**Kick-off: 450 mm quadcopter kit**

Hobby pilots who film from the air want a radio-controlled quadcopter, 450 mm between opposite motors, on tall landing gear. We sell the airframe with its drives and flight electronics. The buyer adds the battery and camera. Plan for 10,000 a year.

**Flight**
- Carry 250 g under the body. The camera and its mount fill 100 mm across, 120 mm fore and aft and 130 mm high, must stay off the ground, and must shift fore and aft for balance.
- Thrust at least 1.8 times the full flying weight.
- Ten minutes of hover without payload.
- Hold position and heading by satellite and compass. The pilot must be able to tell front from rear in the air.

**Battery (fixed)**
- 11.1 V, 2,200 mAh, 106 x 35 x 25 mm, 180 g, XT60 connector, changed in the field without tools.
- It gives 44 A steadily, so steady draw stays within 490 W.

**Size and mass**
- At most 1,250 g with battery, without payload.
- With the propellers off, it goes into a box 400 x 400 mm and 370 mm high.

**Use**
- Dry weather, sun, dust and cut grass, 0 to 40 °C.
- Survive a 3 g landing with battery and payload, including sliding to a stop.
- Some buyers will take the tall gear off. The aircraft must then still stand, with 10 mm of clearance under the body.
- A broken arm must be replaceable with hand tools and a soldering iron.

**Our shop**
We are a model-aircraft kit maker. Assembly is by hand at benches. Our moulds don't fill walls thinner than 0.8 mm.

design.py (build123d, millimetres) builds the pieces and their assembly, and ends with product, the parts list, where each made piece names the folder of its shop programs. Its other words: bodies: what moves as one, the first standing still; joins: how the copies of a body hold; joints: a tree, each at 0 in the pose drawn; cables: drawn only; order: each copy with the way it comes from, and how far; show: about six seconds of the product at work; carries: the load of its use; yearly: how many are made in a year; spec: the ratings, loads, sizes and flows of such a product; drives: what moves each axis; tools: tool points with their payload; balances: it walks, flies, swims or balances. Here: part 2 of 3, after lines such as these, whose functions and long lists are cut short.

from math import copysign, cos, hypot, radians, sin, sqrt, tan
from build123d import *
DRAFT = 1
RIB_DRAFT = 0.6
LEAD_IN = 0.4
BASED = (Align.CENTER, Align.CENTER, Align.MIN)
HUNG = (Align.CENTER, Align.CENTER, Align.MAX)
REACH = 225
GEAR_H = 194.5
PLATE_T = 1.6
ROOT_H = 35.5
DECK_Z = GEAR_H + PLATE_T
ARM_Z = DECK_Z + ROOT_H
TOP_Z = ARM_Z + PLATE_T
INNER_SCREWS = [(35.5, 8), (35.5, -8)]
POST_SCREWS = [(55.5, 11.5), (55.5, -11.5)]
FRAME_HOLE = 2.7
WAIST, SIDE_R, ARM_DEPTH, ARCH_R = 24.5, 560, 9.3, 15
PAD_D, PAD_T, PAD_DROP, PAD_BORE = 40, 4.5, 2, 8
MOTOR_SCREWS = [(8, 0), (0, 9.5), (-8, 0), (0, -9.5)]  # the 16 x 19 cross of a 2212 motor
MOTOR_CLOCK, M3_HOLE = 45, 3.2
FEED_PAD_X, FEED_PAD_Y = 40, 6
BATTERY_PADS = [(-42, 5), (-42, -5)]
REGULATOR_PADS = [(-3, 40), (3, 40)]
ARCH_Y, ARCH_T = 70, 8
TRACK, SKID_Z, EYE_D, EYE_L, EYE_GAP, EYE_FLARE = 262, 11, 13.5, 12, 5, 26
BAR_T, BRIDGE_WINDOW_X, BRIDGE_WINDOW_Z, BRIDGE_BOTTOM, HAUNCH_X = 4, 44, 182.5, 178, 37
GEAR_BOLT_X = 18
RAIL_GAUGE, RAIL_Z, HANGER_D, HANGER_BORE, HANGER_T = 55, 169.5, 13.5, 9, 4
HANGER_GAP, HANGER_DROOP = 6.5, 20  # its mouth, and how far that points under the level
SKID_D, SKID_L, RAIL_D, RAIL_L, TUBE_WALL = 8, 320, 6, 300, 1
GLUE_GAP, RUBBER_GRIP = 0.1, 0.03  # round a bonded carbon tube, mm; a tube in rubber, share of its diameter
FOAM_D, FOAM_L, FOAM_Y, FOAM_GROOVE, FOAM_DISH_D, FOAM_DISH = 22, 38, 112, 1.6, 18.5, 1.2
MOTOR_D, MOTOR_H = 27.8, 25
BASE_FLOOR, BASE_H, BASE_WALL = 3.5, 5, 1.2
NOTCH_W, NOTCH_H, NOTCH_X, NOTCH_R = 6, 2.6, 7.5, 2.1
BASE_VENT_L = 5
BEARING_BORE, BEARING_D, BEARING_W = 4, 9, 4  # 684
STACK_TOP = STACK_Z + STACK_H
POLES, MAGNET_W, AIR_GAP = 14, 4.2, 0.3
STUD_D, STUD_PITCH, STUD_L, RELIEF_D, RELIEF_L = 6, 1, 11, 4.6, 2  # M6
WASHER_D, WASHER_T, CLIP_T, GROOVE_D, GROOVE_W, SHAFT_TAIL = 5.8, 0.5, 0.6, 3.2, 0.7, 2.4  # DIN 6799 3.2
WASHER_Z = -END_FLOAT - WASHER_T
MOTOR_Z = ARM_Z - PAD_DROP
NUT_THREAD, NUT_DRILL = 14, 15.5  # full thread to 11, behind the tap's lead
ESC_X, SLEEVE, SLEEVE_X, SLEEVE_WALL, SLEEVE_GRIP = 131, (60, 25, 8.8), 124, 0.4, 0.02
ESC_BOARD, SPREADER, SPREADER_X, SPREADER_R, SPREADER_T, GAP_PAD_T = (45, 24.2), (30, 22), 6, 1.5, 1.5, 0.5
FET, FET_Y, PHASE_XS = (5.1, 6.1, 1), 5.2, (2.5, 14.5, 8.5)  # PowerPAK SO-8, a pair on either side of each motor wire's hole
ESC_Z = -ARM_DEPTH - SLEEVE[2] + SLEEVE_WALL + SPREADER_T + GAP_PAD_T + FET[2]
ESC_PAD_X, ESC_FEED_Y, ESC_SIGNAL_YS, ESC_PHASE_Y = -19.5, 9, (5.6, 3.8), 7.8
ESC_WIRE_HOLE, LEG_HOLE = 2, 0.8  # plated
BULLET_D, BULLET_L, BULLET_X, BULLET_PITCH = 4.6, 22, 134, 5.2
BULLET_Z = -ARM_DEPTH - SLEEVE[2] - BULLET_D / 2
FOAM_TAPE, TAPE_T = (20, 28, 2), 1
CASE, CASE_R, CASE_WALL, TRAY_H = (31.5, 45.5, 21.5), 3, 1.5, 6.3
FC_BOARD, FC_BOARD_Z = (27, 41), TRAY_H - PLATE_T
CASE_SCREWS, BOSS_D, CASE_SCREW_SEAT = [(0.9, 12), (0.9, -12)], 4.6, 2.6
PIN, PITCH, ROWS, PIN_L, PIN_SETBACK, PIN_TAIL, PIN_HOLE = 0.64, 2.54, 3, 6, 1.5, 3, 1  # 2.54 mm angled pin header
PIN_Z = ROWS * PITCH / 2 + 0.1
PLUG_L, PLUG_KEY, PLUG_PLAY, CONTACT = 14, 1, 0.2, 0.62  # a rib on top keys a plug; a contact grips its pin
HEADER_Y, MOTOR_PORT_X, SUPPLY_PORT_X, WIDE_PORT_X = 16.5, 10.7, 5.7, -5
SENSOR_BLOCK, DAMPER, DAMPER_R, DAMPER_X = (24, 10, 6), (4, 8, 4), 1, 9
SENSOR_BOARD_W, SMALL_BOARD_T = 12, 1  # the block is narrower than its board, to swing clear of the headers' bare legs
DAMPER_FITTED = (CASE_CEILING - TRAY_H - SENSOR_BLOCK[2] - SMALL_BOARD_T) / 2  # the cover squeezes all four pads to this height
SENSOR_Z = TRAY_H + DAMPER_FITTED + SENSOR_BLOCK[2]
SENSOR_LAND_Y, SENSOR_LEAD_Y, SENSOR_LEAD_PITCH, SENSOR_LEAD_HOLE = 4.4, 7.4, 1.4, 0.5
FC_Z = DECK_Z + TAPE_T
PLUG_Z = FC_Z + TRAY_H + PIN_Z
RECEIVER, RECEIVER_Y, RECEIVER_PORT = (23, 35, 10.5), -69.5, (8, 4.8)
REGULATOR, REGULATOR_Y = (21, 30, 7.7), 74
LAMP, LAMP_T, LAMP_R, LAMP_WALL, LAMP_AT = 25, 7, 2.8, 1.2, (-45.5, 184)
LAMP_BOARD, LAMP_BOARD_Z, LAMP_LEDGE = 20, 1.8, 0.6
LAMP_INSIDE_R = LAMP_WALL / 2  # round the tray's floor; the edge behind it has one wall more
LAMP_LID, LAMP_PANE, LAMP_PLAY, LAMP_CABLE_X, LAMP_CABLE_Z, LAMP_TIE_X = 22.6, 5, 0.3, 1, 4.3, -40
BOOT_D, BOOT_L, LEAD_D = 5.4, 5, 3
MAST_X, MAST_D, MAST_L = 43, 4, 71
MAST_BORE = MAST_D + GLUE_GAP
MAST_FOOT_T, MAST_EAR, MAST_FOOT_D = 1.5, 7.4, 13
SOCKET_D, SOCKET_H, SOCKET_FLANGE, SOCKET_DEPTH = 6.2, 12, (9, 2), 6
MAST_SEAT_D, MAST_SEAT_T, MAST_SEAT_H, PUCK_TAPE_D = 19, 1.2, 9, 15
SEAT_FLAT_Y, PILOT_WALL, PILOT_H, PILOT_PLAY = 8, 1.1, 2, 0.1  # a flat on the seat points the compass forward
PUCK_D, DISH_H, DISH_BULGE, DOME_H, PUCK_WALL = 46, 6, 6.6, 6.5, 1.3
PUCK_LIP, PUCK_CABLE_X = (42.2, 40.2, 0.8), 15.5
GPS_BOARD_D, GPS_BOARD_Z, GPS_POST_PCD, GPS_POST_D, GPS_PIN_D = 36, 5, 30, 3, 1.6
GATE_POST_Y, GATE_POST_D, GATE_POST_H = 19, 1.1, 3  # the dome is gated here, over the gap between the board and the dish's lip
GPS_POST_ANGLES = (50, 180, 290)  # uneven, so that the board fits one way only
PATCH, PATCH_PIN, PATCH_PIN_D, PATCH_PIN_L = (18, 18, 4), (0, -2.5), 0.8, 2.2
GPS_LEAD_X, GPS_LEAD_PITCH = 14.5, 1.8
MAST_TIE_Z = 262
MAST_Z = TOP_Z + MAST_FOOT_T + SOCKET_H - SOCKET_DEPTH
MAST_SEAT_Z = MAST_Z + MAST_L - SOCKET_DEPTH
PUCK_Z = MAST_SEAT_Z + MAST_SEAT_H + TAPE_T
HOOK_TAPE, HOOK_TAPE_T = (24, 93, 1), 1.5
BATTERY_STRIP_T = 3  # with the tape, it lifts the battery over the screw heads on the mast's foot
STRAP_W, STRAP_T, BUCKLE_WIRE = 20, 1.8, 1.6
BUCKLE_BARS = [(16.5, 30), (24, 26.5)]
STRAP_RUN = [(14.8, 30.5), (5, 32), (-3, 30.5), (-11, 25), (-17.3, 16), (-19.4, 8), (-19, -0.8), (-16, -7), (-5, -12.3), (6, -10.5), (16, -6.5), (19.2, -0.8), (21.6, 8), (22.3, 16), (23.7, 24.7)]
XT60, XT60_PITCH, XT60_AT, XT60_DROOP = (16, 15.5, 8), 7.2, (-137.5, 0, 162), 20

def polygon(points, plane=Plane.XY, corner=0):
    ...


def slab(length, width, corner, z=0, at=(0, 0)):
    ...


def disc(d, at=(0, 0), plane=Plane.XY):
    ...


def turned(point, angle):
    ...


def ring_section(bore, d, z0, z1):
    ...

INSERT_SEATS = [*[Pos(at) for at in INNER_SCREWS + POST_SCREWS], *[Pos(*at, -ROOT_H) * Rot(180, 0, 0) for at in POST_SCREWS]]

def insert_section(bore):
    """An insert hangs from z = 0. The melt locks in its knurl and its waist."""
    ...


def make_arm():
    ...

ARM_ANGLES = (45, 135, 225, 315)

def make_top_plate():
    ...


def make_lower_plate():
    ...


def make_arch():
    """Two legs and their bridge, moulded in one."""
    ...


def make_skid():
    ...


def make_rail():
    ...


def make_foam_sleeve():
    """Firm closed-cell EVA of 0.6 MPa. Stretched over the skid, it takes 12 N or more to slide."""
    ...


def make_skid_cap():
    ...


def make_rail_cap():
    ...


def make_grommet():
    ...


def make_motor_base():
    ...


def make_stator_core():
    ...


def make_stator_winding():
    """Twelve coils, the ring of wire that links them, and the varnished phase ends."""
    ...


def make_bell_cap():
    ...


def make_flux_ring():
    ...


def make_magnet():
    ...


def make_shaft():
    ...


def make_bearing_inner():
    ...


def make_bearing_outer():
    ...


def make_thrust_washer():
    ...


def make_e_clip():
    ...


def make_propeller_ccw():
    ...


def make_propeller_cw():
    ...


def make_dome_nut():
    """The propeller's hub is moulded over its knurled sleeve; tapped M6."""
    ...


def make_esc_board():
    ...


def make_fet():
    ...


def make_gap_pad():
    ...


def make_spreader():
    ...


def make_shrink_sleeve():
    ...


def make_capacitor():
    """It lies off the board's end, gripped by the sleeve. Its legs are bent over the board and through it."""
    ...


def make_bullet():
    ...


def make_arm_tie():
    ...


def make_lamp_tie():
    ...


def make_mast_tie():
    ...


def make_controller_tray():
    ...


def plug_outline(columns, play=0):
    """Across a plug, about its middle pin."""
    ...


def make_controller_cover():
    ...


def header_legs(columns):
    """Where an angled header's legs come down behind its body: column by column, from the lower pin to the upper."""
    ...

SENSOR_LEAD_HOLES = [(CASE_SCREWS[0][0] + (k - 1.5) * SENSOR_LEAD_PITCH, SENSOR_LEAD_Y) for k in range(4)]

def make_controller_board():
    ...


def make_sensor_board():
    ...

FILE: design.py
def make_sensor_block():
    with BuildPart() as block:
        Box(*SENSOR_BLOCK, align=BASED)
    return block.part


def make_damper():
    """Open-cell foam with one adhesive face. One lies with its bare face on the barometer: it lets the air through, and keeps draughts and light off."""
    with BuildPart() as pad:
        extrude(slab(*DAMPER[:2], DAMPER_R), amount=DAMPER[2])
    return pad.part


def pin_header(columns):
    """Angled, with its pins toward +y. It stands on z = 0, and its front face is y = 0."""
    with BuildPart() as header:
        Box(columns * PITCH, PITCH, ROWS * PITCH + 0.1, align=(Align.CENTER, Align.MAX, Align.MIN))
        for k, (x, y) in enumerate(header_legs(columns)):
            z, half = PIN_Z + (k % ROWS - 1) * PITCH, PIN / 2
            pin = [(y - half, -PIN_TAIL), (y + half, -PIN_TAIL), (y + half, z - half), (PIN_L, z - half), (PIN_L, z + half), (y - half, z + half)]
            extrude(polygon(pin, Plane.YZ.offset(x)), amount=half, both=True)
    return header.part


def make_servo_header():
    return pin_header(1)


def make_port_header():
    return pin_header(2)


def signal_plug(columns):
    """Its mouth is y = 0, and its lead leaves toward +y."""
    with BuildPart() as plug:
        extrude(polygon(plug_outline(columns), Plane.XZ), amount=-PLUG_L)
        chamfer(plug.faces().sort_by(Axis.Y)[0].edges(), 0.3)
        with BuildSketch(Plane.XZ):
            with GridLocations(PITCH, PITCH, columns, ROWS):
                Rectangle(CONTACT, CONTACT)
        extrude(amount=-PIN_L - 0.5, mode=Mode.SUBTRACT)
    return plug.part


def make_servo_plug():
    return signal_plug(1)


def make_port_plug():
    return signal_plug(2)


def make_receiver():
    port_y, port_z = RECEIVER_PORT
    with BuildPart() as case:
        Box(*RECEIVER, align=BASED)
        fillet(case.edges().filter_by(Axis.Z), 1.5)
        chamfer(case.edges().group_by(Axis.Z)[-1], 0.6)
        socket = [(port_y + y, port_z + z) for y, z in plug_outline(1, PLUG_PLAY)]
        extrude(polygon(socket, Plane.YZ.offset(RECEIVER[0] / 2)), amount=-PIN_L, mode=Mode.SUBTRACT)
        with BuildSketch(Plane.YZ.offset(RECEIVER[0] / 2 - PIN_L)):
            with Locations((port_y, port_z)):
                with GridLocations(0, PITCH, 1, ROWS):
                    Rectangle(PIN, PIN)
        extrude(amount=PIN_L)
    return case.part


def make_regulator():
    with BuildPart() as case:
        Box(*REGULATOR, align=BASED)
        fillet(case.edges().filter_by(Axis.Z), 2.5)
        chamfer(case.edges().group_by(Axis.Z)[-1], 0.8)
    return case.part


def make_foam_tape():
    with BuildPart() as tape:
        extrude(slab(*FOAM_TAPE), amount=TAPE_T)
    return tape.part


# ---------------------------------------------------------------- status lamp


def lamp_notch():
    with BuildSketch(Plane.XZ.offset(2.5 - LAMP / 2)) as notch:
        with Locations((LAMP_CABLE_X, LAMP_CABLE_Z + 2)):
            SlotCenterToCenter(4, LEAD_D + 0.2, rotation=90)
    return notch.sketch


def make_lamp_tray():
    room = LAMP_LID - 2 * LAMP_LEDGE
    with BuildPart() as tray:
        extrude(slab(LAMP, LAMP, LAMP_R, LAMP_T), amount=LAMP_T, dir=(0, 0, -1), taper=RIB_DRAFT)
        fillet(tray.edges().group_by(Axis.Z)[0], LAMP_INSIDE_R + LAMP_WALL)
        extrude(slab(LAMP_LID + LAMP_PLAY, LAMP_LID + LAMP_PLAY, LAMP_R - 1.05, LAMP_T), amount=-LAMP_WALL, mode=Mode.SUBTRACT)
        extrude(slab(room, room, 1.2, LAMP_T), amount=LAMP_T - LAMP_WALL, dir=(0, 0, -1), taper=RIB_DRAFT, mode=Mode.SUBTRACT)
        fillet(tray.edges(Select.LAST).group_by(Axis.Z)[0], LAMP_INSIDE_R)
        with Locations((LAMP_BOARD / 2 - 2, 0, LAMP_WALL), (2 - LAMP_BOARD / 2, 0, LAMP_WALL)):
            Box(1.2, LAMP_BOARD - 4, LAMP_BOARD_Z - LAMP_WALL, align=BASED)  # ribs that carry the board
        extrude(lamp_notch(), amount=-3, mode=Mode.SUBTRACT)
    return tray.part


def make_lamp_lid():
    with BuildPart() as lid:
        extrude(slab(LAMP_LID, LAMP_LID, LAMP_R - 1.2, LAMP_T - LAMP_WALL), amount=LAMP_WALL)
        extrude(slab(LAMP_PANE + LAMP_PLAY, LAMP_PANE + LAMP_PLAY, 0.7), amount=LAMP_T, mode=Mode.SUBTRACT)
    return lid.part


def make_lamp_pane():
    with BuildPart() as pane:
        extrude(slab(LAMP_PANE, LAMP_PANE, 0.55, LAMP_T - LAMP_WALL), amount=LAMP_WALL)
        extrude(slab(LAMP_PANE + 3, LAMP_PANE + 3, 1, LAMP_T - LAMP_WALL), amount=-1)  # flange
    return pane.part


def make_lamp_board():
    with BuildPart() as board:
        extrude(slab(LAMP_BOARD, LAMP_BOARD, 1.5), amount=SMALL_BOARD_T)
    return board.part


def make_cable_boot():
    with BuildPart() as boot:
        bore = LEAD_D * (1 - RUBBER_GRIP) / 2
        revolve(polygon([(bore, 0), (BOOT_D / 2, 0), (BOOT_D / 2 - 0.3, BOOT_L), (bore, BOOT_L)], Plane.XZ))
    return boot.part


# ---------------------------------------------------------------- mast and puck

MAST_EARS = [(x - MAST_X, y) for x, y in INNER_SCREWS + POST_SCREWS]


def mast_foot_outline():
    with BuildSketch() as foot:
        Circle(MAST_FOOT_D / 2)
        for ear in MAST_EARS:
            SlotCenterPoint((ear[0] / 2, ear[1] / 2), ear, MAST_EAR)
        fillet([v for v in foot.vertices() if hypot(v.X, v.Y) < MAST_FOOT_D / 2 + 0.1], 1)
    return foot.sketch


def make_mast_foot():
    with BuildPart() as foot:
        extrude(mast_foot_outline(), amount=MAST_FOOT_T)
        with Locations(*MAST_EARS):
            Hole(FRAME_HOLE / 2)
        Hole(M3_HOLE / 2)
    return foot.part


def make_mast_socket():
    flange, bore, floor = SOCKET_FLANGE[0] / 2, MAST_BORE / 2, SOCKET_H - SOCKET_DEPTH
    with BuildPart() as socket:
        section = [(3 / 2, 0), (flange, 0), (flange, SOCKET_FLANGE[1] - 0.8), (SOCKET_D / 2, SOCKET_FLANGE[1] + 0.6), (SOCKET_D / 2, SOCKET_H - 0.3), (SOCKET_D / 2 - 0.3, SOCKET_H), (bore + 0.3, SOCKET_H), (bore, SOCKET_H - 0.3), (bore, floor), (3 / 2, floor)]
        revolve(polygon(section, Plane.XZ))  # tapped M3
    return socket.part


def make_mast():
    with BuildPart() as rod:
        Cylinder(MAST_D / 2, MAST_L, align=BASED)
        chamfer(rod.edges().filter_by(GeomType.CIRCLE), LEAD_IN)
    return rod.part


def make_mast_seat():
    bore, under = MAST_BORE / 2, MAST_SEAT_H - MAST_SEAT_T
    with BuildPart() as seat:
        section = [(0, SOCKET_DEPTH), (bore, SOCKET_DEPTH), (bore, 0.3), (bore + 0.3, 0), (SOCKET_D / 2 - 0.3, 0), (SOCKET_D / 2, 0.3), (SOCKET_D / 2, under - 1), (SOCKET_D / 2 + 1, under), (MAST_SEAT_D / 2, under), (MAST_SEAT_D / 2, MAST_SEAT_H), (0, MAST_SEAT_H)]
        revolve(polygon(section, Plane.XZ))
        split(bisect_by=Plane.XZ.offset(-SEAT_FLAT_Y), keep=Keep.TOP)
    return seat.part


def make_puck_tape():
    with BuildPart() as tape:
        Cylinder(PUCK_TAPE_D / 2, TAPE_T, align=BASED)
    return tape.part


def lens(d, bulge, z):
    """A lens with a rounded rim over the level z, or under it if the bulge is negative."""
    with BuildPart() as half:
        with BuildSketch(Plane.XZ):
            with BuildLine():
                crown = TangentArc((0, z + bulge), (d / 2 * cos(radians(30)), z + bulge / 2), tangent=(1, 0))
                TangentArc(crown @ 1, (d / 2, z), tangent=crown % 1)
                Polyline((d / 2, z), (0, z), (0, z + bulge))
            make_face()
        revolve()
    return half.part


GPS_POSTS = [turned((GPS_POST_PCD / 2, 0), angle) for angle in GPS_POST_ANGLES]
GPS_LEAD_HOLES = [(GPS_LEAD_X, (k - 2.5) * GPS_LEAD_PITCH) for k in range(6)]


def seat_outline(grown):
    """That of the mast's seat with its flat, at the collar's mouth."""
    with BuildSketch(Plane.XY.offset(-PILOT_H)) as outline:
        Circle(MAST_SEAT_D / 2 + grown)
        with Locations((0, SEAT_FLAT_Y + grown)):
            Rectangle(PUCK_D, PUCK_D, align=(Align.CENTER, Align.MIN), mode=Mode.SUBTRACT)
    return outline.sketch


def make_puck_dish():
    lip_d, room_d, lip_h = PUCK_LIP
    with BuildPart() as dish:
        add(lens(PUCK_D, -DISH_BULGE, DISH_H))
        # the collar that centres and points the puck on its seat
        extrude(seat_outline(PILOT_PLAY + PILOT_WALL), amount=PILOT_H + 1)
        extrude(seat_outline(PILOT_PLAY), amount=PILOT_H, mode=Mode.SUBTRACT)
        chamfer(dish.faces().sort_by(Axis.Z)[0].edges(), 0.3)
        add(lens(room_d, PUCK_WALL - DISH_H, DISH_H), mode=Mode.SUBTRACT)
        revolve(ring_section(room_d, lip_d, DISH_H, DISH_H + lip_h))
        with Locations(*[(x, y, GPS_BOARD_Z) for x, y in GPS_POSTS]):
            Cylinder(GPS_POST_D / 2, GPS_BOARD_Z - 2.3, align=HUNG)
            Cylinder(GPS_PIN_D / 2, SMALL_BOARD_T + 0.6, align=BASED)
        with Locations((PUCK_CABLE_X, 0)):
            Cylinder(LEAD_D / 2 + 0.2, DISH_H, align=BASED, mode=Mode.SUBTRACT)
    return dish.part


def make_puck_dome():
    with BuildPart() as dome:
        add(lens(PUCK_D, DOME_H, DISH_H))
        add(lens(PUCK_D - 2 * PUCK_WALL, DOME_H - PUCK_WALL, DISH_H), mode=Mode.SUBTRACT)
        extrude(disc(GATE_POST_D, (0, GATE_POST_Y), Plane.XY.offset(DISH_H)), amount=GATE_POST_H, taper=-DRAFT)
    return dome.part


def make_gps_board():
    with BuildPart() as board:
        Cylinder(GPS_BOARD_D / 2, SMALL_BOARD_T, align=BASED)
        with Locations(*GPS_POSTS):
            Hole(GPS_PIN_D / 2 + 0.2)
        for holes, d in (([PATCH_PIN], PIN_HOLE), (GPS_LEAD_HOLES, LEG_HOLE)):
            with Locations(*holes):
                Hole(d / 2)
    return board.part


def make_patch_aerial():
    """Its back is adhesive. Its pin is soldered from under the board before that is cased."""
    with BuildPart() as patch:
        extrude(slab(*PATCH[:2], 2), amount=PATCH[2])
        with Locations(PATCH_PIN):
            Cylinder(PATCH_PIN_D / 2, PATCH_PIN_L, align=HUNG)
    return patch.part


# ---------------------------------------------------------------- strap and plug


def make_battery_strip():
    with BuildPart() as strip:
        extrude(slab(*HOOK_TAPE), amount=BATTERY_STRIP_T)
    return strip.part


def make_hook_tape():
    with BuildPart() as tape:
        extrude(slab(*HOOK_TAPE), amount=HOOK_TAPE_T)
    return tape.part


def make_strap():
    with BuildPart() as strap:
        with BuildSketch(Plane.XZ):
            with BuildLine():
                run = Spline(*STRAP_RUN)
                offset(amount=STRAP_T / 2)
            make_face()
            SlotCenterPoint([(a + b) / 2 for a, b in zip(*BUCKLE_BARS)], BUCKLE_BARS[1], BUCKLE_WIRE + 1.6 * STRAP_T)  # both ends, folded into the buckle
            with Locations((BUCKLE_BARS[1][0] + 0.3, BUCKLE_BARS[1][1] - 7)):
                SlotOverall(13, 2.4 * STRAP_T, rotation=88)  # the sewn fold
            with Locations(*BUCKLE_BARS):
                Circle(BUCKLE_WIRE / 2 + 0.05, mode=Mode.SUBTRACT)
        extrude(amount=STRAP_W / 2, both=True)
    return strap.part


def make_buckle():
    (x0, z0), (x1, z1) = BUCKLE_BARS
    plane = Plane(((x0 + x1) / 2, 0, (z0 + z1) / 2), x_dir=(x1 - x0, 0, z1 - z0), z_dir=(z0 - z1, 0, x1 - x0))
    with BuildSketch(plane) as ring:
        RectangleRounded(hypot(x1 - x0, z1 - z0), STRAP_W + 4.4, 2)
    path = ring.sketch.wire()
    section = disc(BUCKLE_WIRE, plane=Plane(path @ 0, z_dir=path % 0))
    with BuildPart() as buckle:
        sweep(section, path)
    return buckle.part


def make_battery_plug():
    """XT60, male. Its leads leave at x = 0, and its mouth faces -x."""
    length, width, thickness = XT60
    keyed = lambda w, t: [(-t / 2, -w / 2 + 2.5), (-t / 2 + 2.5, -w / 2), (t / 2 - 2.5, -w / 2), (t / 2, -w / 2 + 2.5), (t / 2, w / 2), (-t / 2, w / 2)]
    with BuildPart() as plug:
        extrude(polygon(keyed(width, thickness), Plane.YZ, 0.6), amount=length, dir=(-1, 0, 0))
        extrude(polygon(keyed(width - 1.6, thickness - 1.6), Plane.YZ.offset(-length)), amount=length / 2, dir=(1, 0, 0), mode=Mode.SUBTRACT)
        for z in (XT60_PITCH / 2, -XT60_PITCH / 2):
            extrude(disc(3.5, (0, z), Plane.YZ.offset(1 - length)), amount=length / 2)
    return plug.part


# ---------------------------------------------------------------- standard fasteners


def screw(d, length, head_d, head_h, key, domed=False):
    with BuildPart() as piece:
        Cylinder(head_d / 2, head_h, align=BASED)
        fillet(piece.edges().group_by(Axis.Z)[-1], head_h * 0.8 if domed else 0.25)
        Cylinder(d / 2, length, align=HUNG)
        chamfer(piece.edges().group_by(Axis.Z)[0], d * 0.12)
        with BuildSketch(Plane.XY.offset(head_h)):
            RegularPolygon(key / 2, 6, major_radius=False)
        extrude(amount=-head_h * 0.55, mode=Mode.SUBTRACT)
    return piece.part


def make_insert():
    with BuildPart() as insert:
        revolve(insert_section(2.5))
    return insert.part


def make_frame_screw():
    return screw(2.5, 6, 4.5, 2.5, 2)


def make_motor_screw():
    return screw(3, 8, 5.7, 1.65, 2, True)


def make_gear_bolt():
    return screw(3, 12, 5.7, 1.65, 2, True)


def make_lock_nut():
    with BuildPart() as nut:
        with BuildSketch():
            RegularPolygon(5.5 / 2, 6, major_radius=False, rotation=90)
        extrude(amount=2.4)
        Cylinder(5.1 / 2, 4, align=BASED)
        Hole(3 / 2)
    return nut.part


def make_mast_screw():
    return screw(3, 6, 5.7, 1.65, 2, True)


def make_case_screw():
    return screw(2.2, 9.5, 4.2, 1.8, 1.5, True)


# ---------------------------------------------------------------- places

# Front right, front left, rear left, rear right: the order of every set of four.
ROTORS = ["front right", "front left", "rear left", "rear right"]
TURNING = ["anticlockwise", "clockwise"] * 2  # seen from above
BLADE_ANGLES = (-57, 31, -38, 48)
TIE_PLACES = [(0, 138), (1, 137), (2, 128), (3, 129), (3, 137)]
FLIP = Rot(180, 0, 0)
ARMS = [Pos(0, 0, ARM_Z) * Rot(0, 0, angle) for angle in ARM_ANGLES]
MOTORS = [arm * Pos(REACH, 0, -PAD_DROP) * Rot(0, 0, MOTOR_CLOCK) for arm in ARMS]
BELLS = [Pos(*turned((REACH, 0), angle), MOTOR_Z) * Rot(0, 0, blade) for angle, blade in zip(ARM_ANGLES, BLADE_ANGLES)]
HUBS = [bell * Pos(0, 0, MOTOR_H) for bell in BELLS]
ESCS = [arm * Pos(ESC_X, 0, ESC_Z) for arm in ARMS]
BEARING_SEATS = [Pos(0, 0, 0), Pos(0, 0, STACK_TOP - BEARING_W)]
ARCHES = [Pos(0, -ARCH_Y, 0), Pos(0, ARCH_Y, 0)]
ALONG_Y = [Rot(90, 0, 0), Rot(-90, 0, 0)]
SKIDS = [Pos(side * TRACK / 2, 0, SKID_Z) for side in (1, -1)]
RAILS = [Pos(side * RAIL_GAUGE / 2, 0, RAIL_Z) for side in (1, -1)]
GEAR_BOLTS = [(side * GEAR_BOLT_X, y) for y in (-ARCH_Y, ARCH_Y) for side in (1, -1)]
CONTROLLER = Pos(0, 0, FC_Z)
RECEIVER_AT, REGULATOR_AT = Pos(0, RECEIVER_Y, FC_Z), Pos(0, REGULATOR_Y, FC_Z)
RECEIVER_PLUG = RECEIVER_AT * Pos(RECEIVER[0] / 2 - PIN_L, *RECEIVER_PORT) * Rot(0, 0, -90)
LAMP_PLACE = Pos(LAMP_AT[0], -ARCH_Y - ARCH_T / 2, LAMP_AT[1]) * Rot(90, 0, 0)
MAST_ARM = 1
MAST_XY = turned((MAST_X, 0), ARM_ANGLES[MAST_ARM])
MAST_FOOT = ARMS[MAST_ARM] * Pos(MAST_X, 0, PLATE_T)
PUCK = Pos(*MAST_XY, PUCK_Z)
BATTERY_PLUG = Pos(XT60_AT) * Rot(0, -XT60_DROOP, 0)


def port(x, end):
    """The foot of a header's face, at the forward (1) or the aft (-1) end of the flight controller."""
    return CONTROLLER * Pos(x, end * HEADER_Y, TRAY_H) * Rot(0, 0, 90 - 90 * end)


# The four motors, the regulator and the receiver; the GPS and the lamp.
SERVO_PORTS = [(MOTOR_PORT_X, 1), (-MOTOR_PORT_X, 1), (-MOTOR_PORT_X, -1), (MOTOR_PORT_X, -1), (SUPPLY_PORT_X, 1), (SUPPLY_PORT_X, -1)]
WIDE_PORTS = [(WIDE_PORT_X, 1), (WIDE_PORT_X, -1)]
SERVO_PLUGS = [*[port(*at) * Pos(0, 0, PIN_Z) for at in SERVO_PORTS], RECEIVER_PLUG]
PORT_PLUGS = [port(*at) * Pos(0, 0, PIN_Z) for at in WIDE_PORTS]


def top_screw(k, at):
    return ARMS[k] * Pos(*at, PLATE_T + (MAST_FOOT_T if k == MAST_ARM else 0))


if __name__ == "__main__":
    arm, insert, frame_screw, motor_screw = make_arm(), make_insert(), make_frame_screw(), make_motor_screw()
    arch, skid, rail, foam = make_arch(), make_skid(), make_rail(), make_foam_sleeve()
    skid_cap, rail_cap, grommet = make_skid_cap(), make_rail_cap(), make_grommet()
    gear_bolt, lock_nut = make_gear_bolt(), make_lock_nut()
    base, core, winding, inner, outer = make_motor_base(), make_stator_core(), make_stator_winding(), make_bearing_inner(), make_bearing_outer()
    cap, ring, magnet, shaft, washer, clip = make_bell_cap(), make_flux_ring(), make_magnet(), make_shaft(), make_thrust_washer(), make_e_clip()
    ccw, cw, nut = make_propeller_ccw(), make_propeller_cw(), make_dome_nut()
    esc, fet, gap_pad, spreader, sleeve, can = make_esc_board(), make_fet(), make_gap_pad(), make_spreader(), make_shrink_sleeve(), make_capacitor()
    bullet, arm_tie, tape, damper, case_screw = make_bullet(), make_arm_tie(), make_foam_tape(), make_damper(), make_case_screw()
    servo_header, port_header, servo_plug, port_plug = make_servo_header(), make_port_header(), make_servo_plug(), make_port_plug()
    assembly = Compound(children=[
        Pos(0, 0, GEAR_H) * make_lower_plate(),  # Lower plate-1
        Pos(0, 0, ARM_Z) * make_top_plate(),  # Top plate-1
        *[place * arm for place in ARMS[:2]],  # White arm
        *[place * arm for place in ARMS[2:]],  # Red arm
        *[place * seat * insert for place in ARMS for seat in INSERT_SEATS[:4]],  # Top insert
        *[place * seat * insert for place in ARMS for seat in INSERT_SEATS[4:]],  # Post insert
        *[top_screw(k, at) * frame_screw for k in range(4) for at in INNER_SCREWS + POST_SCREWS],  # Top screw
        *[place * Pos(*at, -ROOT_H - PLATE_T) * FLIP * frame_screw for place in ARMS for at in POST_SCREWS],  # Post screw
        *[place * arch for place in ARCHES],  # Arch
        *[Pos(*at, DECK_Z) * gear_bolt for at in GEAR_BOLTS],  # Gear bolt
        *[Pos(*at, GEAR_H - BAR_T) * FLIP * lock_nut for at in GEAR_BOLTS],  # Lock nut
        *[place * ALONG_Y[0] * skid for place in SKIDS],  # Skid
        *[place * way * Pos(0, 0, FOAM_Y) * foam for place in SKIDS for way in ALONG_Y],  # Foam sleeve
        *[place * way * Pos(0, 0, SKID_L / 2) * skid_cap for place in SKIDS for way in ALONG_Y],  # Skid cap
        *[place * ALONG_Y[0] * rail for place in RAILS],  # Rail
        *[place * way * Pos(0, 0, ARCH_Y) * grommet for place in RAILS for way in ALONG_Y],  # Grommet
        *[place * way * Pos(0, 0, RAIL_L / 2) * rail_cap for place in RAILS for way in ALONG_Y],  # Rail cap
        *[place * base for place in MOTORS],  # Motor base
        *[place * Pos(*at, -PAD_T) * FLIP * motor_screw for place in MOTORS for at in MOTOR_SCREWS],  # Motor screw
        *[place * core for place in MOTORS],  # Stator core
        *[place * winding for place in MOTORS],  # Stator winding
        *[place * seat * outer for place in MOTORS for seat in BEARING_SEATS],  # Bearing outer ring
        *[place * seat * inner for place in BELLS for seat in BEARING_SEATS],  # Bearing inner ring
        *[place * shaft for place in BELLS[0::2]],  # Right hand shaft
        *[place * shaft for place in BELLS[1::2]],  # Left hand shaft
        *[place * cap for place in BELLS],  # Bell cap
        *[place * ring for place in BELLS],  # Flux ring
        *[place * Rot(0, 0, k * 360 / POLES) * magnet for place in BELLS for k in range(POLES)],  # Magnet
        *[place * Pos(0, 0, WASHER_Z) * washer for place in BELLS],  # Thrust washer
        *[place * Pos(0, 0, WASHER_Z - CLIP_T) * clip for place in BELLS],  # Shaft clip
        HUBS[0] * ccw,  # White propeller CCW-1
        HUBS[1] * cw,  # White propeller CW-1
        HUBS[2] * ccw,  # Black propeller CCW-1
        HUBS[3] * cw,  # Black propeller CW-1
        *[place * nut for place in HUBS[0::2]],  # Right hand nut
        *[place * nut for place in HUBS[1::2]],  # Left hand nut
        *[place * esc for place in ESCS],  # Speed controller board
        *[place * Pos(x, -FET_Y, 0) * fet for place in ESCS for x in PHASE_XS],  # High side FET
        *[place * Pos(x, FET_Y, 0) * fet for place in ESCS for x in PHASE_XS],  # Low side FET
        *[place * Pos(SPREADER_X, 0, -FET[2] - GAP_PAD_T) * gap_pad for place in ESCS],  # Gap pad
        *[place * Pos(SPREADER_X, 0, -FET[2] - GAP_PAD_T - SPREADER_T) * spreader for place in ESCS],  # Heat spreader
        *[place * can for place in ESCS],  # Supply capacitor
        *[place * Pos(SLEEVE_X, 0, -ARM_DEPTH - SLEEVE[2]) * sleeve for place in ARMS],  # Shrink sleeve
        *[place * Pos(BULLET_X, k * BULLET_PITCH, BULLET_Z) * bullet for place in ARMS for k in (-1, 0, 1)],  # Bullet connector
        *[ARMS[k] * Pos(x, 0, 0) * arm_tie for k, x in TIE_PLACES],  # Arm tie
        *[Pos(0, y, DECK_Z) * tape for y in (0, RECEIVER_Y - 3, REGULATOR_Y)],  # Foam tape
        CONTROLLER * make_controller_tray(),  # Controller tray-1
        CONTROLLER * Pos(0, 0, FC_BOARD_Z) * make_controller_board(),  # Controller board-1
        CONTROLLER * Pos(0, 0, TRAY_H + DAMPER_FITTED) * make_sensor_block(),  # Sensor block-1
        CONTROLLER * Pos(0, 0, SENSOR_Z) * make_sensor_board(),  # Sensor board-1
        *[CONTROLLER * Pos(x, 0, z) * damper for z in (TRAY_H, SENSOR_Z + SMALL_BOARD_T) for x in (DAMPER_X, -DAMPER_X)],  # Damper
        CONTROLLER * make_controller_cover(),  # Controller cover-1
        *[CONTROLLER * Pos(*at, CASE_SCREW_SEAT) * FLIP * case_screw for at in CASE_SCREWS],  # Case screw
        *[port(*at) * servo_header for at in SERVO_PORTS],  # Servo header
        *[port(*at) * port_header for at in WIDE_PORTS],  # Port header
        *[place * servo_plug for place in SERVO_PLUGS],  # Servo plug
        *[place * port_plug for place in PORT_PLUGS],  # Port plug
        RECEIVER_AT * make_receiver(),  # Receiver-1
        REGULATOR_AT * make_regulator(),  # Regulator-1

        LAMP_PLACE * make_lamp_tray(),  # Lamp tray-1
        LAMP_PLACE * Pos(0, 0, LAMP_BOARD_Z) * make_lamp_board(),  # Lamp board-1
        LAMP_PLACE * make_lamp_lid(),  # Lamp lid-1
        LAMP_PLACE * make_lamp_pane(),  # Lamp pane-1
        LAMP_PLACE * Pos(LAMP_CABLE_X, LAMP / 2, LAMP_CABLE_Z) * Rot(-90, 0, 0) * make_cable_boot(),  # Cable boot-1
        Pos(LAMP_TIE_X, -ARCH_Y, 0) * make_lamp_tie(),  # Lamp tie-1
        MAST_FOOT * make_mast_foot(),  # Mast foot-1
        MAST_FOOT * Pos(0, 0, MAST_FOOT_T) * make_mast_socket(),  # Mast socket-1
        MAST_FOOT * FLIP * make_mast_screw(),  # Mast screw-1
        Pos(*MAST_XY, MAST_Z) * make_mast(),  # Mast-1
        Pos(*MAST_XY, MAST_TIE_Z) * Rot(0, 90, 0) * make_mast_tie(),  # Mast tie-1
        Pos(*MAST_XY, MAST_SEAT_Z) * make_mast_seat(),  # Mast seat-1
        PUCK * Pos(0, 0, -TAPE_T) * make_puck_tape(),  # Puck tape-1
        PUCK * make_puck_dish(),  # Puck dish-1
        PUCK * Pos(0, 0, GPS_BOARD_Z) * make_gps_board(),  # GPS board-1
        PUCK * Pos(0, 0, GPS_BOARD_Z + SMALL_BOARD_T) * make_patch_aerial(),  # Patch aerial-1
        PUCK * make_puck_dome(),  # Puck dome-1
        Pos(0, 0, TOP_Z) * make_battery_strip(),  # Battery strip-1
        Pos(0, 0, TOP_Z + BATTERY_STRIP_T) * make_hook_tape(),  # Hook tape-1
        Pos(0, 0, TOP_Z) * make_strap(),  # Strap-1
        Pos(0, 0, TOP_Z) * make_buckle(),  # Buckle-1
        BATTERY_PLUG * make_battery_plug(),  # Battery plug-1
    ])


# ---------------------------------------------------------------- cables


def spot(place, point):
    return tuple((place * Pos(*point)).position)


def lead(d, finish, points, start=None, end=None, place=Pos(0, 0, 0)):
    """A cable on the frame through these points, which leaves along start and arrives along end."""
    run = [Vector(spot(place, p)) for p in points]
    ways = [(run[max(k, 1)] - run[max(k, 1) - 1]).normalized() + (run[min(k + 1, len(run) - 1)] - run[min(k + 1, len(run) - 1) - 1]).normalized() for k in range(len(run))]
    for k, way in ((0, start), (-1, end)):
        if way:
            ways[k] = Vector(spot(place, way)) - place.position
    return {"d": d, "finish": finish, "through": [["frame", [round(v, 2) for v in p], [round(v, 3) for v in way.normalized()]] for p, way in zip(run, ways)]}


RED_WIRE, BLUE_WIRE = "#e8402f plastic", "#6c9ff0 plastic"
FEED_D, PHASE_D, MOTOR_LEAD_D, SIGNAL_D, BATTERY_LEAD_D, AERIAL_D, SENSOR_LEAD_D = 2.6, 2.5, 1.8, 1.4, 4, 3.6, 0.6
ESC_TOP = ESC_Z + PLATE_T
OUT, IN = (1, 0, 0), (-1, 0, 0)
# The bullet that each of a speed controller's three wires goes to. Two are crossed for a clockwise rotor, which reverses its motor.
PHASE_BULLETS = {"anticlockwise": (-1, 0, 1), "clockwise": (-1, 1, 0)}
PHASE_RETURNS = [(12, -22.5), (-17, -19.5), (-16.5, -23)]  # y and z at which each wire runs back along the arm


def u_turn(x, start, end, way, sag=0):
    """Half a circle between two places across the arm. It bulges from x toward way, and sags under its neighbours."""
    (y0, z0), (y1, z1) = start, end
    steps = [(sin(radians(angle)) / 2, (1 - cos(radians(angle))) / 2) for angle in range(0, 181, 45)]
    return [(x + way * out * hypot(y1 - y0, z1 - z0), y0 + across * (y1 - y0), z0 + across * (z1 - z0) - 2 * sag * out) for out, across in steps]


def arm_cables(arm, turning):
    """Supply from the lower plate, the blue loops from the speed controller to the bullets, and the motor's own leads."""
    cables = []
    for side, finish in ((1, "black rubber"), (-1, RED_WIRE)):
        pad, board = -ROOT_H + FEED_D / 2, ESC_TOP + FEED_D / 2
        run = [(FEED_PAD_X, side * FEED_PAD_Y, pad), (52, side * 4.5, pad + 1), (65, side * 4.5, -28), (79, side * 7.5, -19.5), (91, side * ESC_FEED_Y, -13.4), (101, side * ESC_FEED_Y, board), (ESC_X + ESC_PAD_X, side * ESC_FEED_Y, board)]
        cables.append(lead(FEED_D, finish, run, OUT, OUT, arm))
    board, inner, outer = ESC_TOP + PHASE_D / 2, BULLET_X - BULLET_L / 2, BULLET_X + BULLET_L / 2
    mouth = SLEEVE_X + SLEEVE[0] / 2
    for k, x, back, bullet in zip((-1, 0, 1), PHASE_XS, PHASE_RETURNS, PHASE_BULLETS[turning]):
        over_board = [(ESC_X + x, 0, board), (ESC_X + x + 5, k * 4.2, board)]
        run = [*over_board, *u_turn(mouth + 4 + 4 * k, (k * ESC_PHASE_Y, board), back, 1), *u_turn(inner - 5 + 2 * k, back, (bullet * BULLET_PITCH, BULLET_Z), -1, 2.2 * (k + 1)), (inner, bullet * BULLET_PITCH, BULLET_Z)]
        cables.append(lead(PHASE_D, BLUE_WIRE, run, None, OUT, arm))
    for k in (-1, 0, 1):
        y, notch = k * (MOTOR_LEAD_D + 0.05), NOTCH_H / 2 - PAD_DROP
        cell = 4.2 + 1.1 * y  # where it drops through the truss
        run = [(REACH - NOTCH_X - BASE_VENT_L / 2 - 0.3, y, notch), (REACH - MOTOR_D / 2 - 0.5, y, notch), (205, 1.1 * y + 1.4, 1.3), (199.1, cell - 0.6, -0.5), (195.9, cell, -6.5), (192, cell, -14), (183, 2.6 * k + 3, -19.5), (171, 3.5 * k + 2, -22), (156, k * BULLET_PITCH, BULLET_Z - 0.8), (outer, k * BULLET_PITCH, BULLET_Z)]
        cables.append(lead(MOTOR_LEAD_D, "black rubber", run, IN, IN, arm))
    return cables


def signal_lead(k):
    """From a speed controller, between the arm's posts, to the nearest corner of the flight controller."""
    (port_x, end), tail = SERVO_PORTS[k], spot(SERVO_PLUGS[k], (0, PLUG_L, 0))
    side, y, board = copysign(1, port_x), ESC_SIGNAL_YS[0], ESC_TOP + SIGNAL_D / 2
    along_arm = [(ESC_X + ESC_PAD_X, y, board), (101, y, board), (90, y, -14), (78, 2, -19), (58, 0, -22)]
    inside = [(side * x, end * y, PLUG_Z + z) for x, y, z in ((32, 34.5, 3.5), (24, 36, 2), (16.5, 39.5, 1), (MOTOR_PORT_X + 1.3, 37, 0))]
    return lead(SIGNAL_D, "#7a3b1c plastic", [*[spot(ARMS[k], p) for p in along_arm], *inside, tail], turned(IN, ARM_ANGLES[k]) + (0,), (0, -end, 0))


def body_cables():
    cables = []
    for (x, y), pin, finish in zip(BATTERY_PADS, (1, -1), (RED_WIRE, "black rubber")):
        pad, plug = DECK_Z + BATTERY_LEAD_D / 2, lambda along: spot(BATTERY_PLUG, (along, 0, pin * XT60_PITCH / 2))
        run = [(x, y, pad), (-58, y, pad + 0.3 + 0.5 * pin), (-80, y / 2, 187.5 + 3 * pin), (-108, 0, 173 + 3.2 * pin), plug(14), plug(0)]
        way = tuple(Vector(plug(0)) - Vector(plug(1)))
        cables += [lead(BATTERY_LEAD_D, finish, run, IN, way), lead(BATTERY_LEAD_D + 1, finish, [plug(16), plug(0)])]
    inlet, box_z = REGULATOR_Y - REGULATOR[1] / 2, FC_Z + REGULATOR[2] / 2
    for (x, y), finish in zip(REGULATOR_PADS, (RED_WIRE, "black rubber")):
        cables.append(lead(1.6, finish, [(x, y, DECK_Z + 0.8), (x, y + 8, DECK_Z + 1.6), (x, inlet, box_z - 1)], (0, 1, 0), (0, 1, 0)))
    tail = lambda plug: spot(plug, (0, PLUG_L, 0))
    cables.append(lead(SIGNAL_D, "black rubber", [(7, inlet, box_z), (6, 46, PLUG_Z - 2), tail(SERVO_PLUGS[4])], (0, -1, 0), (0, -1, 0)))
    x, y, z = tail(RECEIVER_PLUG)
    run = [(x, y, z), (x + 4, y, z + 1.7), (x + 5.7, y, z + 5.7), (x + 4, y + 0.5, z + 9.7), (x - 1.5, y + 3.5, z + 11.5), (11, -48, PLUG_Z + 3), (7, -39, PLUG_Z), tail(SERVO_PLUGS[5])]
    cables.append(lead(SIGNAL_D, "#e8742a plastic", run, OUT, (0, 1, 0)))
    x, y, z = spot(LAMP_PLACE, (LAMP_CABLE_X, LAMP_BOARD / 2 - 2.5, LAMP_CABLE_Z))
    # the lamp's lead has its spare length in two bights, and a marker sleeve between them
    rise = [(x, y, z), (x, y, z + 13), (x + 2.5, y + 1, 217), (-33, -70, 225.5), (-19, -56, 227.5), (-5, -44, 227), (7, -41.5, 226), (15, -49, 224), (13, -59.5, 219.5)]
    marker = [(1, -66.5, 213.5), (-4, -69, 211.5)]
    bight = [(-18, -78, 207), (-28.5, -78.5, 204), (-34, -70.5, 203), (-31, -61.5, 204.5), (-22, -57, 208), (-12, -52.5, 210.5), (-6.3, -45.5, 209), (WIDE_PORT_X, -38, PLUG_Z)]
    cables += [lead(LEAD_D, "black rubber", [*rise, *marker, *bight, tail(PORT_PLUGS[1])], (0, 0, 1), (0, 1, 0)), lead(LEAD_D + 1, "white plastic", marker)]
    x, y, z = spot(PUCK, (PUCK_CABLE_X, 0, GPS_BOARD_Z))
    behind = MAST_XY[1] + (MAST_D + LEAD_D) / 2 + 0.1
    run = [(x, y, z), (x, y, z - 8), (x - 3, y + 0.5, 301), (MAST_XY[0] + 3.5, behind, 284), (MAST_XY[0], behind, MAST_TIE_Z + 7), (MAST_XY[0], behind, MAST_TIE_Z - 2), (-25, 41, 248), (-15, 51, 236), (-8, 54.5, 221), (WIDE_PORT_X, 48, 209.5), (WIDE_PORT_X, 38, PLUG_Z), tail(PORT_PLUGS[0])]
    cables.append(lead(LEAD_D, "black rubber", run, (0, 0, -1), (0, -1, 0)))
    top = SENSOR_Z + SMALL_BOARD_T + SENSOR_LEAD_D / 2
    for x, y in SENSOR_LEAD_HOLES:  # four fine wires, slack, so that they carry no shake to the sensors
        run = [(x, SENSOR_LAND_Y, top), (x, y - 0.2, top - 1), (x, y + 1.3, top - 4), (x, y + 0.5, TRAY_H + 3), (x, y, TRAY_H)]
        cables.append(lead(SENSOR_LEAD_D, "grey plastic", run, (0, 1, 0), (0, 0, -1), CONTROLLER))
    aft = RECEIVER_Y - RECEIVER[1] / 2
    run = [(8, aft, FC_Z + 5), (7.5, aft - 9, FC_Z + 0.5), (4, aft - 12.5, 186), (-3, -98, 171), (-14.5, -96, 149), (-28.5, -94, 121.5)]
    cables.append(lead(AERIAL_D, "dark grey rubber", run, (0, -1, 0), (-0.55, 0, -0.83)))
    cables.append(lead(AERIAL_D + 2, "dark grey rubber", [run[-1], (-44, -94, 104)]))
    cables.append(lead(AERIAL_D, "dark grey rubber", [(-44, -94, 104), (-47, -94, 100.6)]))
    return cables


# ---------------------------------------------------------------- product


def copies(name, count, first=1):
    return [f"{name}-{k}" for k in range(first, first + count)]


def nth(name, k, count):
    """The copies of a piece that the k-th arm, motor or arch has."""
    return copies(name, count, k * count + 1)


def made(folder, material, finish, **more):
    return {"folder": folder, "material": material, "finish": finish, **more}


def bought(name, material, finish, grams, **more):
    return {"bought": name, "material": material, "finish": finish, "grams": grams, **more}


def thread(male, d, pitch, z0, z1, at=(0, 0)):
    return {"male": male, "d": d, "pitch": pitch, "from": [*at, z0], "to": [*at, z1]}


ARM_NAMES = copies("White arm", 2) + copies("Red arm", 2)
SHAFTS = ["Right hand shaft-1", "Left hand shaft-1", "Right hand shaft-2", "Left hand shaft-2"]
NUTS = ["Right hand nut-1", "Left hand nut-1", "Right hand nut-2", "Left hand nut-2"]
PROPELLERS = ["White propeller CCW-1", "White propeller CW-1", "Black propeller CCW-1", "Black propeller CW-1"]
NYLON, ALLOY, RED, BLACK = "PA6-GF30", "aluminium 6061-T6", "#c0392b", "#18181a"
# The left hand shaft and nut have these sizes too, and their programs cut them left-handed
STUD = [thread(True, STUD_D, STUD_PITCH, MOTOR_H + RELIEF_L - 0.2, MOTOR_H + STUD_L)]
NUT_BORE = [thread(False, STUD_D, STUD_PITCH, 0, NUT_THREAD)]
STATOR = "wound stator 2212, 12 slots, 920 KV, 15 A"
UP, DOWN = [0, 0, 1], [0, 0, -1]


def put(names, way=None, travel=30, **more):
    names = [names] if isinstance(names, str) else names
    return {"put": names, **({"from": list(way), "travel": travel} if way else {}), **more}


def inserts(k):
    return nth("Top insert", k, 4) + nth("Post insert", k, 2)


def fets(k):
    return nth("High side FET", k, 3) + nth("Low side FET", k, 3)


def drive_joins(k):
    n, (lower, upper) = k + 1, nth("Bearing outer ring", k, 2)
    return [
        *[[ARM_NAMES[k], insert, "overmould"] for insert in inserts(k)],
        [f"Motor base-{n}", upper, "press"], [f"Motor base-{n}", lower, "glue"],  # each to its shoulder, the lower with retaining compound
        *[[SHAFTS[k], ring, "press"] for ring in nth("Bearing inner ring", k, 2)],  # a push fit, so that the bell comes off once its clip is out
        [f"Motor base-{n}", f"Stator core-{n}", "glue"],
        [SHAFTS[k], f"Bell cap-{n}", "press"],
        [f"Bell cap-{n}", f"Flux ring-{n}", "glue"],
        *[[f"Flux ring-{n}", magnet, "glue"] for magnet in nth("Magnet", k, POLES)],
        [SHAFTS[k], f"Shaft clip-{n}", "snap"],
        [PROPELLERS[k], NUTS[k], "overmould"],
        *[[f"Speed controller board-{n}", fet, "solder"] for fet in fets(k)],
        *[[f"Gap pad-{n}", fet, "glue"] for fet in fets(k)],  # the pad is adhesive on both faces
        [f"Gap pad-{n}", f"Heat spreader-{n}", "glue"],
        [f"Speed controller board-{n}", f"Supply capacitor-{n}", "solder"],
        [f"Shrink sleeve-{n}", f"Speed controller board-{n}", "press"],  # shrunk on with hot air
    ]


def tie_joins():
    """A tie wraps the arm, the speed controller and the outer bullets; the middle bullet lies pinched between them."""
    return [[f"Arm tie-{n}", held, "tie"] for n, (k, _) in enumerate(TIE_PLACES, 1) for held in (ARM_NAMES[k], f"Shrink sleeve-{k + 1}", *nth("Bullet connector", k, 3)[::2])]


def arm_steps(k):
    """A motor, a speed controller and their arm."""
    n, outward = k + 1, [*turned((1, 0), ARM_ANGLES[k]), 0]
    lower, upper = [[f"Bearing outer ring-{2 * k + i}", f"Bearing inner ring-{2 * k + i}"] for i in (1, 2)]
    return [
        {"group": f"bell {n}", "steps": [put(f"Bell cap-{n}"), put(SHAFTS[k], DOWN, 25), put(f"Flux ring-{n}", DOWN), put(nth("Magnet", k, POLES), DOWN)]},  # then balanced with putty
        # No pressing goes through the balls. A hollow anvil reaches the upper inner ring through the empty lower seat while the shaft goes in;
        # then the stud stands on the anvil, and the lower bearing is pushed on by its inner ring while its outer ring slides into the base.
        {"group": f"motor {n}", "steps": [
            put(f"Motor base-{n}"), put(upper, UP, 10), put([f"Stator core-{n}", f"Stator winding-{n}"], UP, 25), put(f"@bell {n}", UP),
            put(lower, DOWN, 10), put(f"Thrust washer-{n}", DOWN, 10), put(f"Shaft clip-{n}", [*turned((-1, 0), BLADE_ANGLES[k]), 0], 10)]},
        {"group": f"speed controller {n}", "steps": [
            put(f"Speed controller board-{n}"), put(fets(k), DOWN, 10), put(f"Supply capacitor-{n}", UP, 15), put(f"Gap pad-{n}", DOWN, 10), put(f"Heat spreader-{n}", DOWN, 10), put(f"Shrink sleeve-{n}", outward, 65)]},
        {"group": f"arm {n}", "steps": [  # the arm is moulded round its inserts
            put(inserts(k)), put(ARM_NAMES[k], UP, 45), put(f"@motor {n}", UP, 15), put(nth("Motor screw", k, 4), DOWN, 60),
            put(f"@speed controller {n}", DOWN), put(nth("Bullet connector", k, 3), DOWN), put([f"Arm tie-{i}" for i, (arm, _) in enumerate(TIE_PLACES, 1) if arm == k], in_place="tied")]},
    ]


def arch_steps(k):
    across, down = turned((1, 0), -HANGER_DROOP)
    return {"group": f"arch {k + 1}", "steps": [put(f"Arch-{k + 1}"), put(f"Grommet-{k + 1}", (-across, 0, down), 12), put(f"Grommet-{k + 3}", (across, 0, down), 12)]}


def pushed_on(name, travel):
    return [put([f"{name}-1", f"{name}-3"], (0, -1, 0), travel), put([f"{name}-2", f"{name}-4"], (0, 1, 0), travel)]


product = {
    "name": "450 mm quadcopter on tall skids",
    "yearly": 10000,
    # Screws into inserts, motor bases and the mast's socket go in with medium threadlocker.
    "pieces": {
        "Lower plate": made("lower_plate", "FR4", "black paint"),
        "Top plate": made("top_plate", "FR4", "black paint"),
        "White arm": made("arm", NYLON, "#eeeeea plastic"),
        "Red arm": made("arm", NYLON, f"{RED} plastic"),
        "Top insert": {"bought": "INSERT M2.5x5"},
        "Post insert": {"bought": "INSERT M2.5x5"},
        "Top screw": {"bought": "ISO4762 M2.5x6", "finish": "stainless steel"},
        "Post screw": {"bought": "ISO4762 M2.5x6", "finish": "stainless steel"},
        "Arch": made("arch", NYLON, f"{BLACK} plastic"),
        "Gear bolt": {"bought": "ISO7380 M3x12", "finish": "blackened steel"},
        "Lock nut": {"bought": "ISO10511 M3"},
        "Skid": bought("carbon fibre tube 8 x 6 x 320, roll-wrapped, ends chamfered", "carbon fibre", "black plastic", 10.9),
        "Foam sleeve": made("foam_sleeve", "foam", "black foam", inside="yellow foam"),
        "Skid cap": made("skid_cap", "rubber EPDM", "black rubber"),
        "Rail": bought("carbon fibre tube 6 x 4 x 300, roll-wrapped, ends chamfered", "carbon fibre", "black plastic", 7.3),
        "Grommet": bought("rubber grommet for a 9 mm hole, 9 x 6, 4 mm panel", "rubber", "black rubber", 0.5),
        "Rail cap": made("rail_cap", "rubber EPDM", "black rubber"),
        "Motor base": made("motor_base", ALLOY, "red anodised", threads=[thread(False, 3, 0.5, 0, BASE_FLOOR, at) for at in MOTOR_SCREWS]),
        "Motor screw": {"bought": "ISO7380 M3x8", "finish": "blackened steel"},
        "Stator core": bought(STATOR, "silicon steel", "dark green paint", 15),
        "Stator winding": bought(STATOR, "enamelled copper", "copper", 8),
        "Bearing outer ring": {"bought": "BEARING 684"},
        "Bearing inner ring": {"bought": "BEARING 684"},
        "Right hand shaft": made("shaft_right", "stainless steel 420", "stainless steel", threads=STUD),
        "Left hand shaft": made("shaft_left", "stainless steel 420", "stainless steel", threads=STUD),
        "Bell cap": made("bell_cap", ALLOY, "red anodised"),
        "Flux ring": made("flux_ring", "mild steel S235", "black paint"),
        "Magnet": bought("neodymium arc magnet N42SH, 12 x 4.2 x 1.5, nickel plated", "neodymium", "nickel", 0.58),
        "Thrust washer": bought("brass thrust washer 4.1 x 5.8 x 0.5", "brass", "brass", 0.06),
        "Shaft clip": {"bought": "DIN6799 3.2"},
        "White propeller CCW": made("propeller_ccw", NYLON, "#eef0f4 plastic"),
        "White propeller CW": made("propeller_cw", NYLON, "#eef0f4 plastic"),
        "Black propeller CCW": made("propeller_ccw", NYLON, "#303236 plastic"),
        "Black propeller CW": made("propeller_cw", NYLON, "#303236 plastic"),
        "Right hand nut": made("nut_right", ALLOY, "aluminium", threads=NUT_BORE),
        "Left hand nut": made("nut_left", ALLOY, "black anodised", threads=NUT_BORE),
        "Speed controller board": made("esc_board", "FR4", "green paint"),
        "High side FET": bought("P-channel MOSFET Si7141DP, 20 V 60 A, 1.9 mOhm, PowerPAK SO-8", "epoxy and copper", "black plastic", 0.1),
        "Low side FET": bought("N-channel MOSFET Si7336ADP, 30 V 30 A, 2.4 mOhm, PowerPAK SO-8", "epoxy and copper", "black plastic", 0.1),
        "Gap pad": made("gap_pad", "silicone", "grey rubber"),
        "Heat spreader": made("spreader", "aluminium 1050-H14", "aluminium"),
        "Supply capacitor": bought("electrolytic capacitor 330 uF 25 V, low ESR, 8 x 12", "aluminium", "black plastic", 1.1),
        "Shrink sleeve": bought("heat-shrink sleeve 25 mm, 2:1", "polyolefin", "black plastic", 1.6, flexible=True),
        "Bullet connector": bought("bullet connector pair 3.5 mm, 40 A, sleeved", "brass", "black plastic", 1.4),
        "Arm tie": bought("cable tie 2.5 x 160, nylon, 80 N", "pa66", "black plastic", 0.35, flexible=True),
        "Foam tape": made("foam_tape", "foam", "grey foam"),
        "Controller tray": made("controller_tray", "ABS", f"{BLACK} plastic"),
        "Controller board": made("controller_board", "FR4", "green paint"),
        "Sensor block": made("sensor_block", "mild steel S235", "zinc steel"),
        "Sensor board": made("sensor_board", "FR4", "green paint"),
        "Damper": made("damper", "foam", "grey foam"),
        "Controller cover": made("controller_cover", "ABS", "#8e2a24 plastic"),
        "Case screw": {"bought": "TAPPING 2.2x9.5"},
        "Servo header": bought("pin header 3x1, 2.54 mm pitch, angled", "pbt and brass", "black plastic", 0.3),
        "Port header": bought("pin header 3x2, 2.54 mm pitch, angled", "pbt and brass", "black plastic", 0.6),
        "Servo plug": bought("servo lead plug with key rib, 3 poles, 2.54 mm pitch, 3 A", "pbt and brass", "black plastic", 0.5),
        "Port plug": bought("crimp plug with key rib, 2 x 3 poles, 2.54 mm pitch, 3 A", "pbt and brass", "black plastic", 0.9),
        "Receiver": bought("radio receiver 2.4 GHz, 6 channels, PPM output, 5 V 50 mA", "polycarbonate", "#2c2a26 plastic", 8),
        "Regulator": bought("switching regulator 7 to 26 V in, 5 V 3 A out, short-circuit proof, with 3.3 V monitor output", "abs", "dark grey plastic", 12),
        "Lamp tray": made("lamp_tray", "ASA", f"{BLACK} plastic"),
        "Lamp board": made("lamp_board", "FR4", "green paint"),
        "Lamp lid": made("lamp_lid", "ASA", "#e2372c plastic"),
        "Lamp pane": made("lamp_pane", "PC", "white plastic"),
        "Cable boot": bought("strain relief boot for a 3 mm cable", "rubber", "grey rubber", 0.1),
        "Lamp tie": bought("cable tie 2.5 x 100, nylon, 80 N", "pa66", "black plastic", 0.3, flexible=True),
        "Mast foot": made("mast_foot", "aluminium 5052-H32", "aluminium"),
        "Mast socket": made("mast_socket", ALLOY, "aluminium", threads=[thread(False, 3, 0.5, 0, SOCKET_H - SOCKET_DEPTH)]),
        "Mast screw": {"bought": "ISO7380 M3x6"},
        "Mast": bought("carbon fibre rod 4 x 71, pultruded, ends chamfered", "carbon fibre", "black plastic", 1.4),
        "Mast tie": bought("cable tie 2.5 x 100, nylon, 80 N", "pa66", "black plastic", 0.15, flexible=True),
        "Mast seat": made("mast_seat", ALLOY, "aluminium"),
        "Puck tape": made("puck_tape", "foam", "black foam"),
        "Puck dish": made("puck_dish", "ASA", f"{BLACK} plastic"),
        "GPS board": made("gps_board", "FR4", "green paint"),
        "Patch aerial": bought("ceramic patch aerial 1575 MHz, 18 x 18 x 4, pin-fed", "ceramic", "beige plastic", 6),
        "Puck dome": made("puck_dome", "ASA", "#f0f0f2 plastic"),
        "Battery strip": made("battery_strip", "FR4", "black paint"),
        "Hook tape": made("hook_tape", "fabric", "#2e2e30 fabric"),
        "Strap": bought("hook-and-loop battery strap 20 x 200 with buckle", "fabric", "black fabric", 4, inside="yellow fabric", flexible=True),
        "Buckle": bought("hook-and-loop battery strap 20 x 200 with buckle", "steel", "nickel", 1),
        "Battery plug": bought("XT60 plug, male, 60 A, for a 3S 11.1 V 2200 mAh pack", "nylon and brass", "#f2d13c plastic", 3.5),
    },
    "bodies": {
        "frame": ["Lower plate-1"],
        **{f"{name} rotor": [SHAFTS[k], NUTS[k], PROPELLERS[k], f"Bell cap-{k + 1}", f"Flux ring-{k + 1}", f"Thrust washer-{k + 1}", f"Shaft clip-{k + 1}", *nth("Magnet", k, POLES), *nth("Bearing inner ring", k, 2)] for k, name in enumerate(ROTORS)},
    },
    "joins": [
        *[join for k in range(4) for join in drive_joins(k)],
        *tie_joins(),
        *[[skid, arch, "glue"] for skid in copies("Skid", 2) for arch in copies("Arch", 2)],  # epoxy, in a jig that centres the skid
        *[[f"{host}-{k // 2 + 1}", f"{name}-{k + 1}", "press"] for host, name in (("Skid", "Foam sleeve"), ("Skid", "Skid cap"), ("Rail", "Rail cap"), ("Rail", "Grommet")) for k in range(4)],
        *[[f"Arch-{k % 2 + 1}", f"Grommet-{k + 1}", "snap"] for k in range(4)],
        *[[f"Foam tape-{n}", held, "glue"] for n, unit in enumerate(("Controller tray-1", "Receiver-1", "Regulator-1"), 1) for held in (unit, "Lower plate-1")],
        *[["Controller board-1", header, "solder"] for header in copies("Servo header", 6) + copies("Port header", 2)],
        ["Sensor block-1", "Sensor board-1", "glue"],
        *[[pad, held, "glue"] for pad in copies("Damper", 2) for held in ("Controller board-1", "Sensor block-1")],  # self-adhesive on the board, contact glue on the block
        *[[pad, "Controller cover-1", "glue"] for pad in copies("Damper", 2, 3)],  # self-adhesive
        ["Damper-4", "Sensor board-1", "glue"],  # contact glue; the other upper pad lies bare on the barometer, whose ports no glue may reach
        # plugs hold by their sprung contacts, and a dab of neutral-cure silicone keeps each on its case
        *[[f"{kind} plug-{n}", f"{kind} header-{n}", "press"] for kind, count in (("Servo", 6), ("Port", 2)) for n in range(1, count + 1)],
        ["Servo plug-7", "Receiver-1", "press"],
        ["Lamp tray-1", "Lamp board-1", "glue"], ["Lamp tray-1", "Lamp lid-1", "glue"], ["Lamp lid-1", "Lamp pane-1", "glue"], ["Lamp tray-1", "Cable boot-1", "glue"],
        ["Lamp tie-1", "Lamp tray-1", "tie"], ["Lamp tie-1", "Arch-1", "tie"],
        ["Mast socket-1", "Mast-1", "glue"], ["Mast seat-1", "Mast-1", "glue"], ["Mast tie-1", "Mast-1", "tie"],  # bonded in a jig, with the seat's flat forward
        ["Puck tape-1", "Mast seat-1", "glue"], ["Puck tape-1", "Puck dish-1", "glue"],
        ["Puck dish-1", "GPS board-1", "glue"], ["GPS board-1", "Patch aerial-1", "solder"], ["Puck dish-1", "Puck dome-1", "glue"],
        ["Battery strip-1", "Top plate-1", "glue"], ["Hook tape-1", "Battery strip-1", "glue"], ["Strap-1", "Top plate-1", "tie"],  # the strap runs through two slots and closes by hook and loop
    ],
    "joints": [{"name": name, "type": "hinge", "on": "frame", "moves": f"{name} rotor", "at": list(BELLS[k].position), "axis": UP} for k, name in enumerate(ROTORS)],
    "drives": [{"joint": name, "by": [f"Stator core-{k + 1}", f"Flux ring-{k + 1}"], "rated": 0.11, "peak": 0.15, "speed": 37300, "brake": False} for k, name in enumerate(ROTORS)],
    "tools": [{"on": "Rail-1", "at": [0, 0, RAIL_Z], "payload_kg": 0.25}],
    "balances": True,
    # Rail 11.1 V, 44 A steady and 60 A peak: the pack, through the XT60 plug and two 12 AWG leads to the planes of the lower plate.
    #   The pack isn't fitted. As is usual on such aircraft there is no fuse and no switch: the radio disarms it, and pulling the plug is the stop.
    #   Each speed controller (18 A without a break, 30 A in bursts): two 16 AWG wires from the lower plate. It cuts the throttle back when its processor's own sensor reads 100 C.
    #   Each motor (15 A peak, held by the setting of its controller's top throttle): its controller's bridge, through three blue wires, three bullets and the motor's three leads. Position comes from back EMF.
    #   The four controllers and stators are alike: two blue wires are crossed on the front left and rear right arms, whose rotors turn clockwise.
    #   Regulator (0.3 A): two wires from the lower plate. It reports the pack's voltage to the flight controller, which lands before the pack is flat.
    # Rail 5 V, 3 A: the regulator's lead to its forward port. Every port has ground on its lowest pin, and 5 V, if any, on the one above.
    #   Flight controller: one signal lead to each speed controller. Gyro, accelerometer and barometer are on its 3.3 V rail and on a bus that stays in the case.
    #   GPS and compass: the mast's cable to the wide forward port, on a bus of their own. Receiver and lamp: the aft ports; the lamp's is the set-up port too.
    "cables": [*[cable for arm_place, turning in zip(ARMS, TURNING) for cable in arm_cables(arm_place, turning)], *[signal_lead(k) for k in range(4)], *body_cables()],
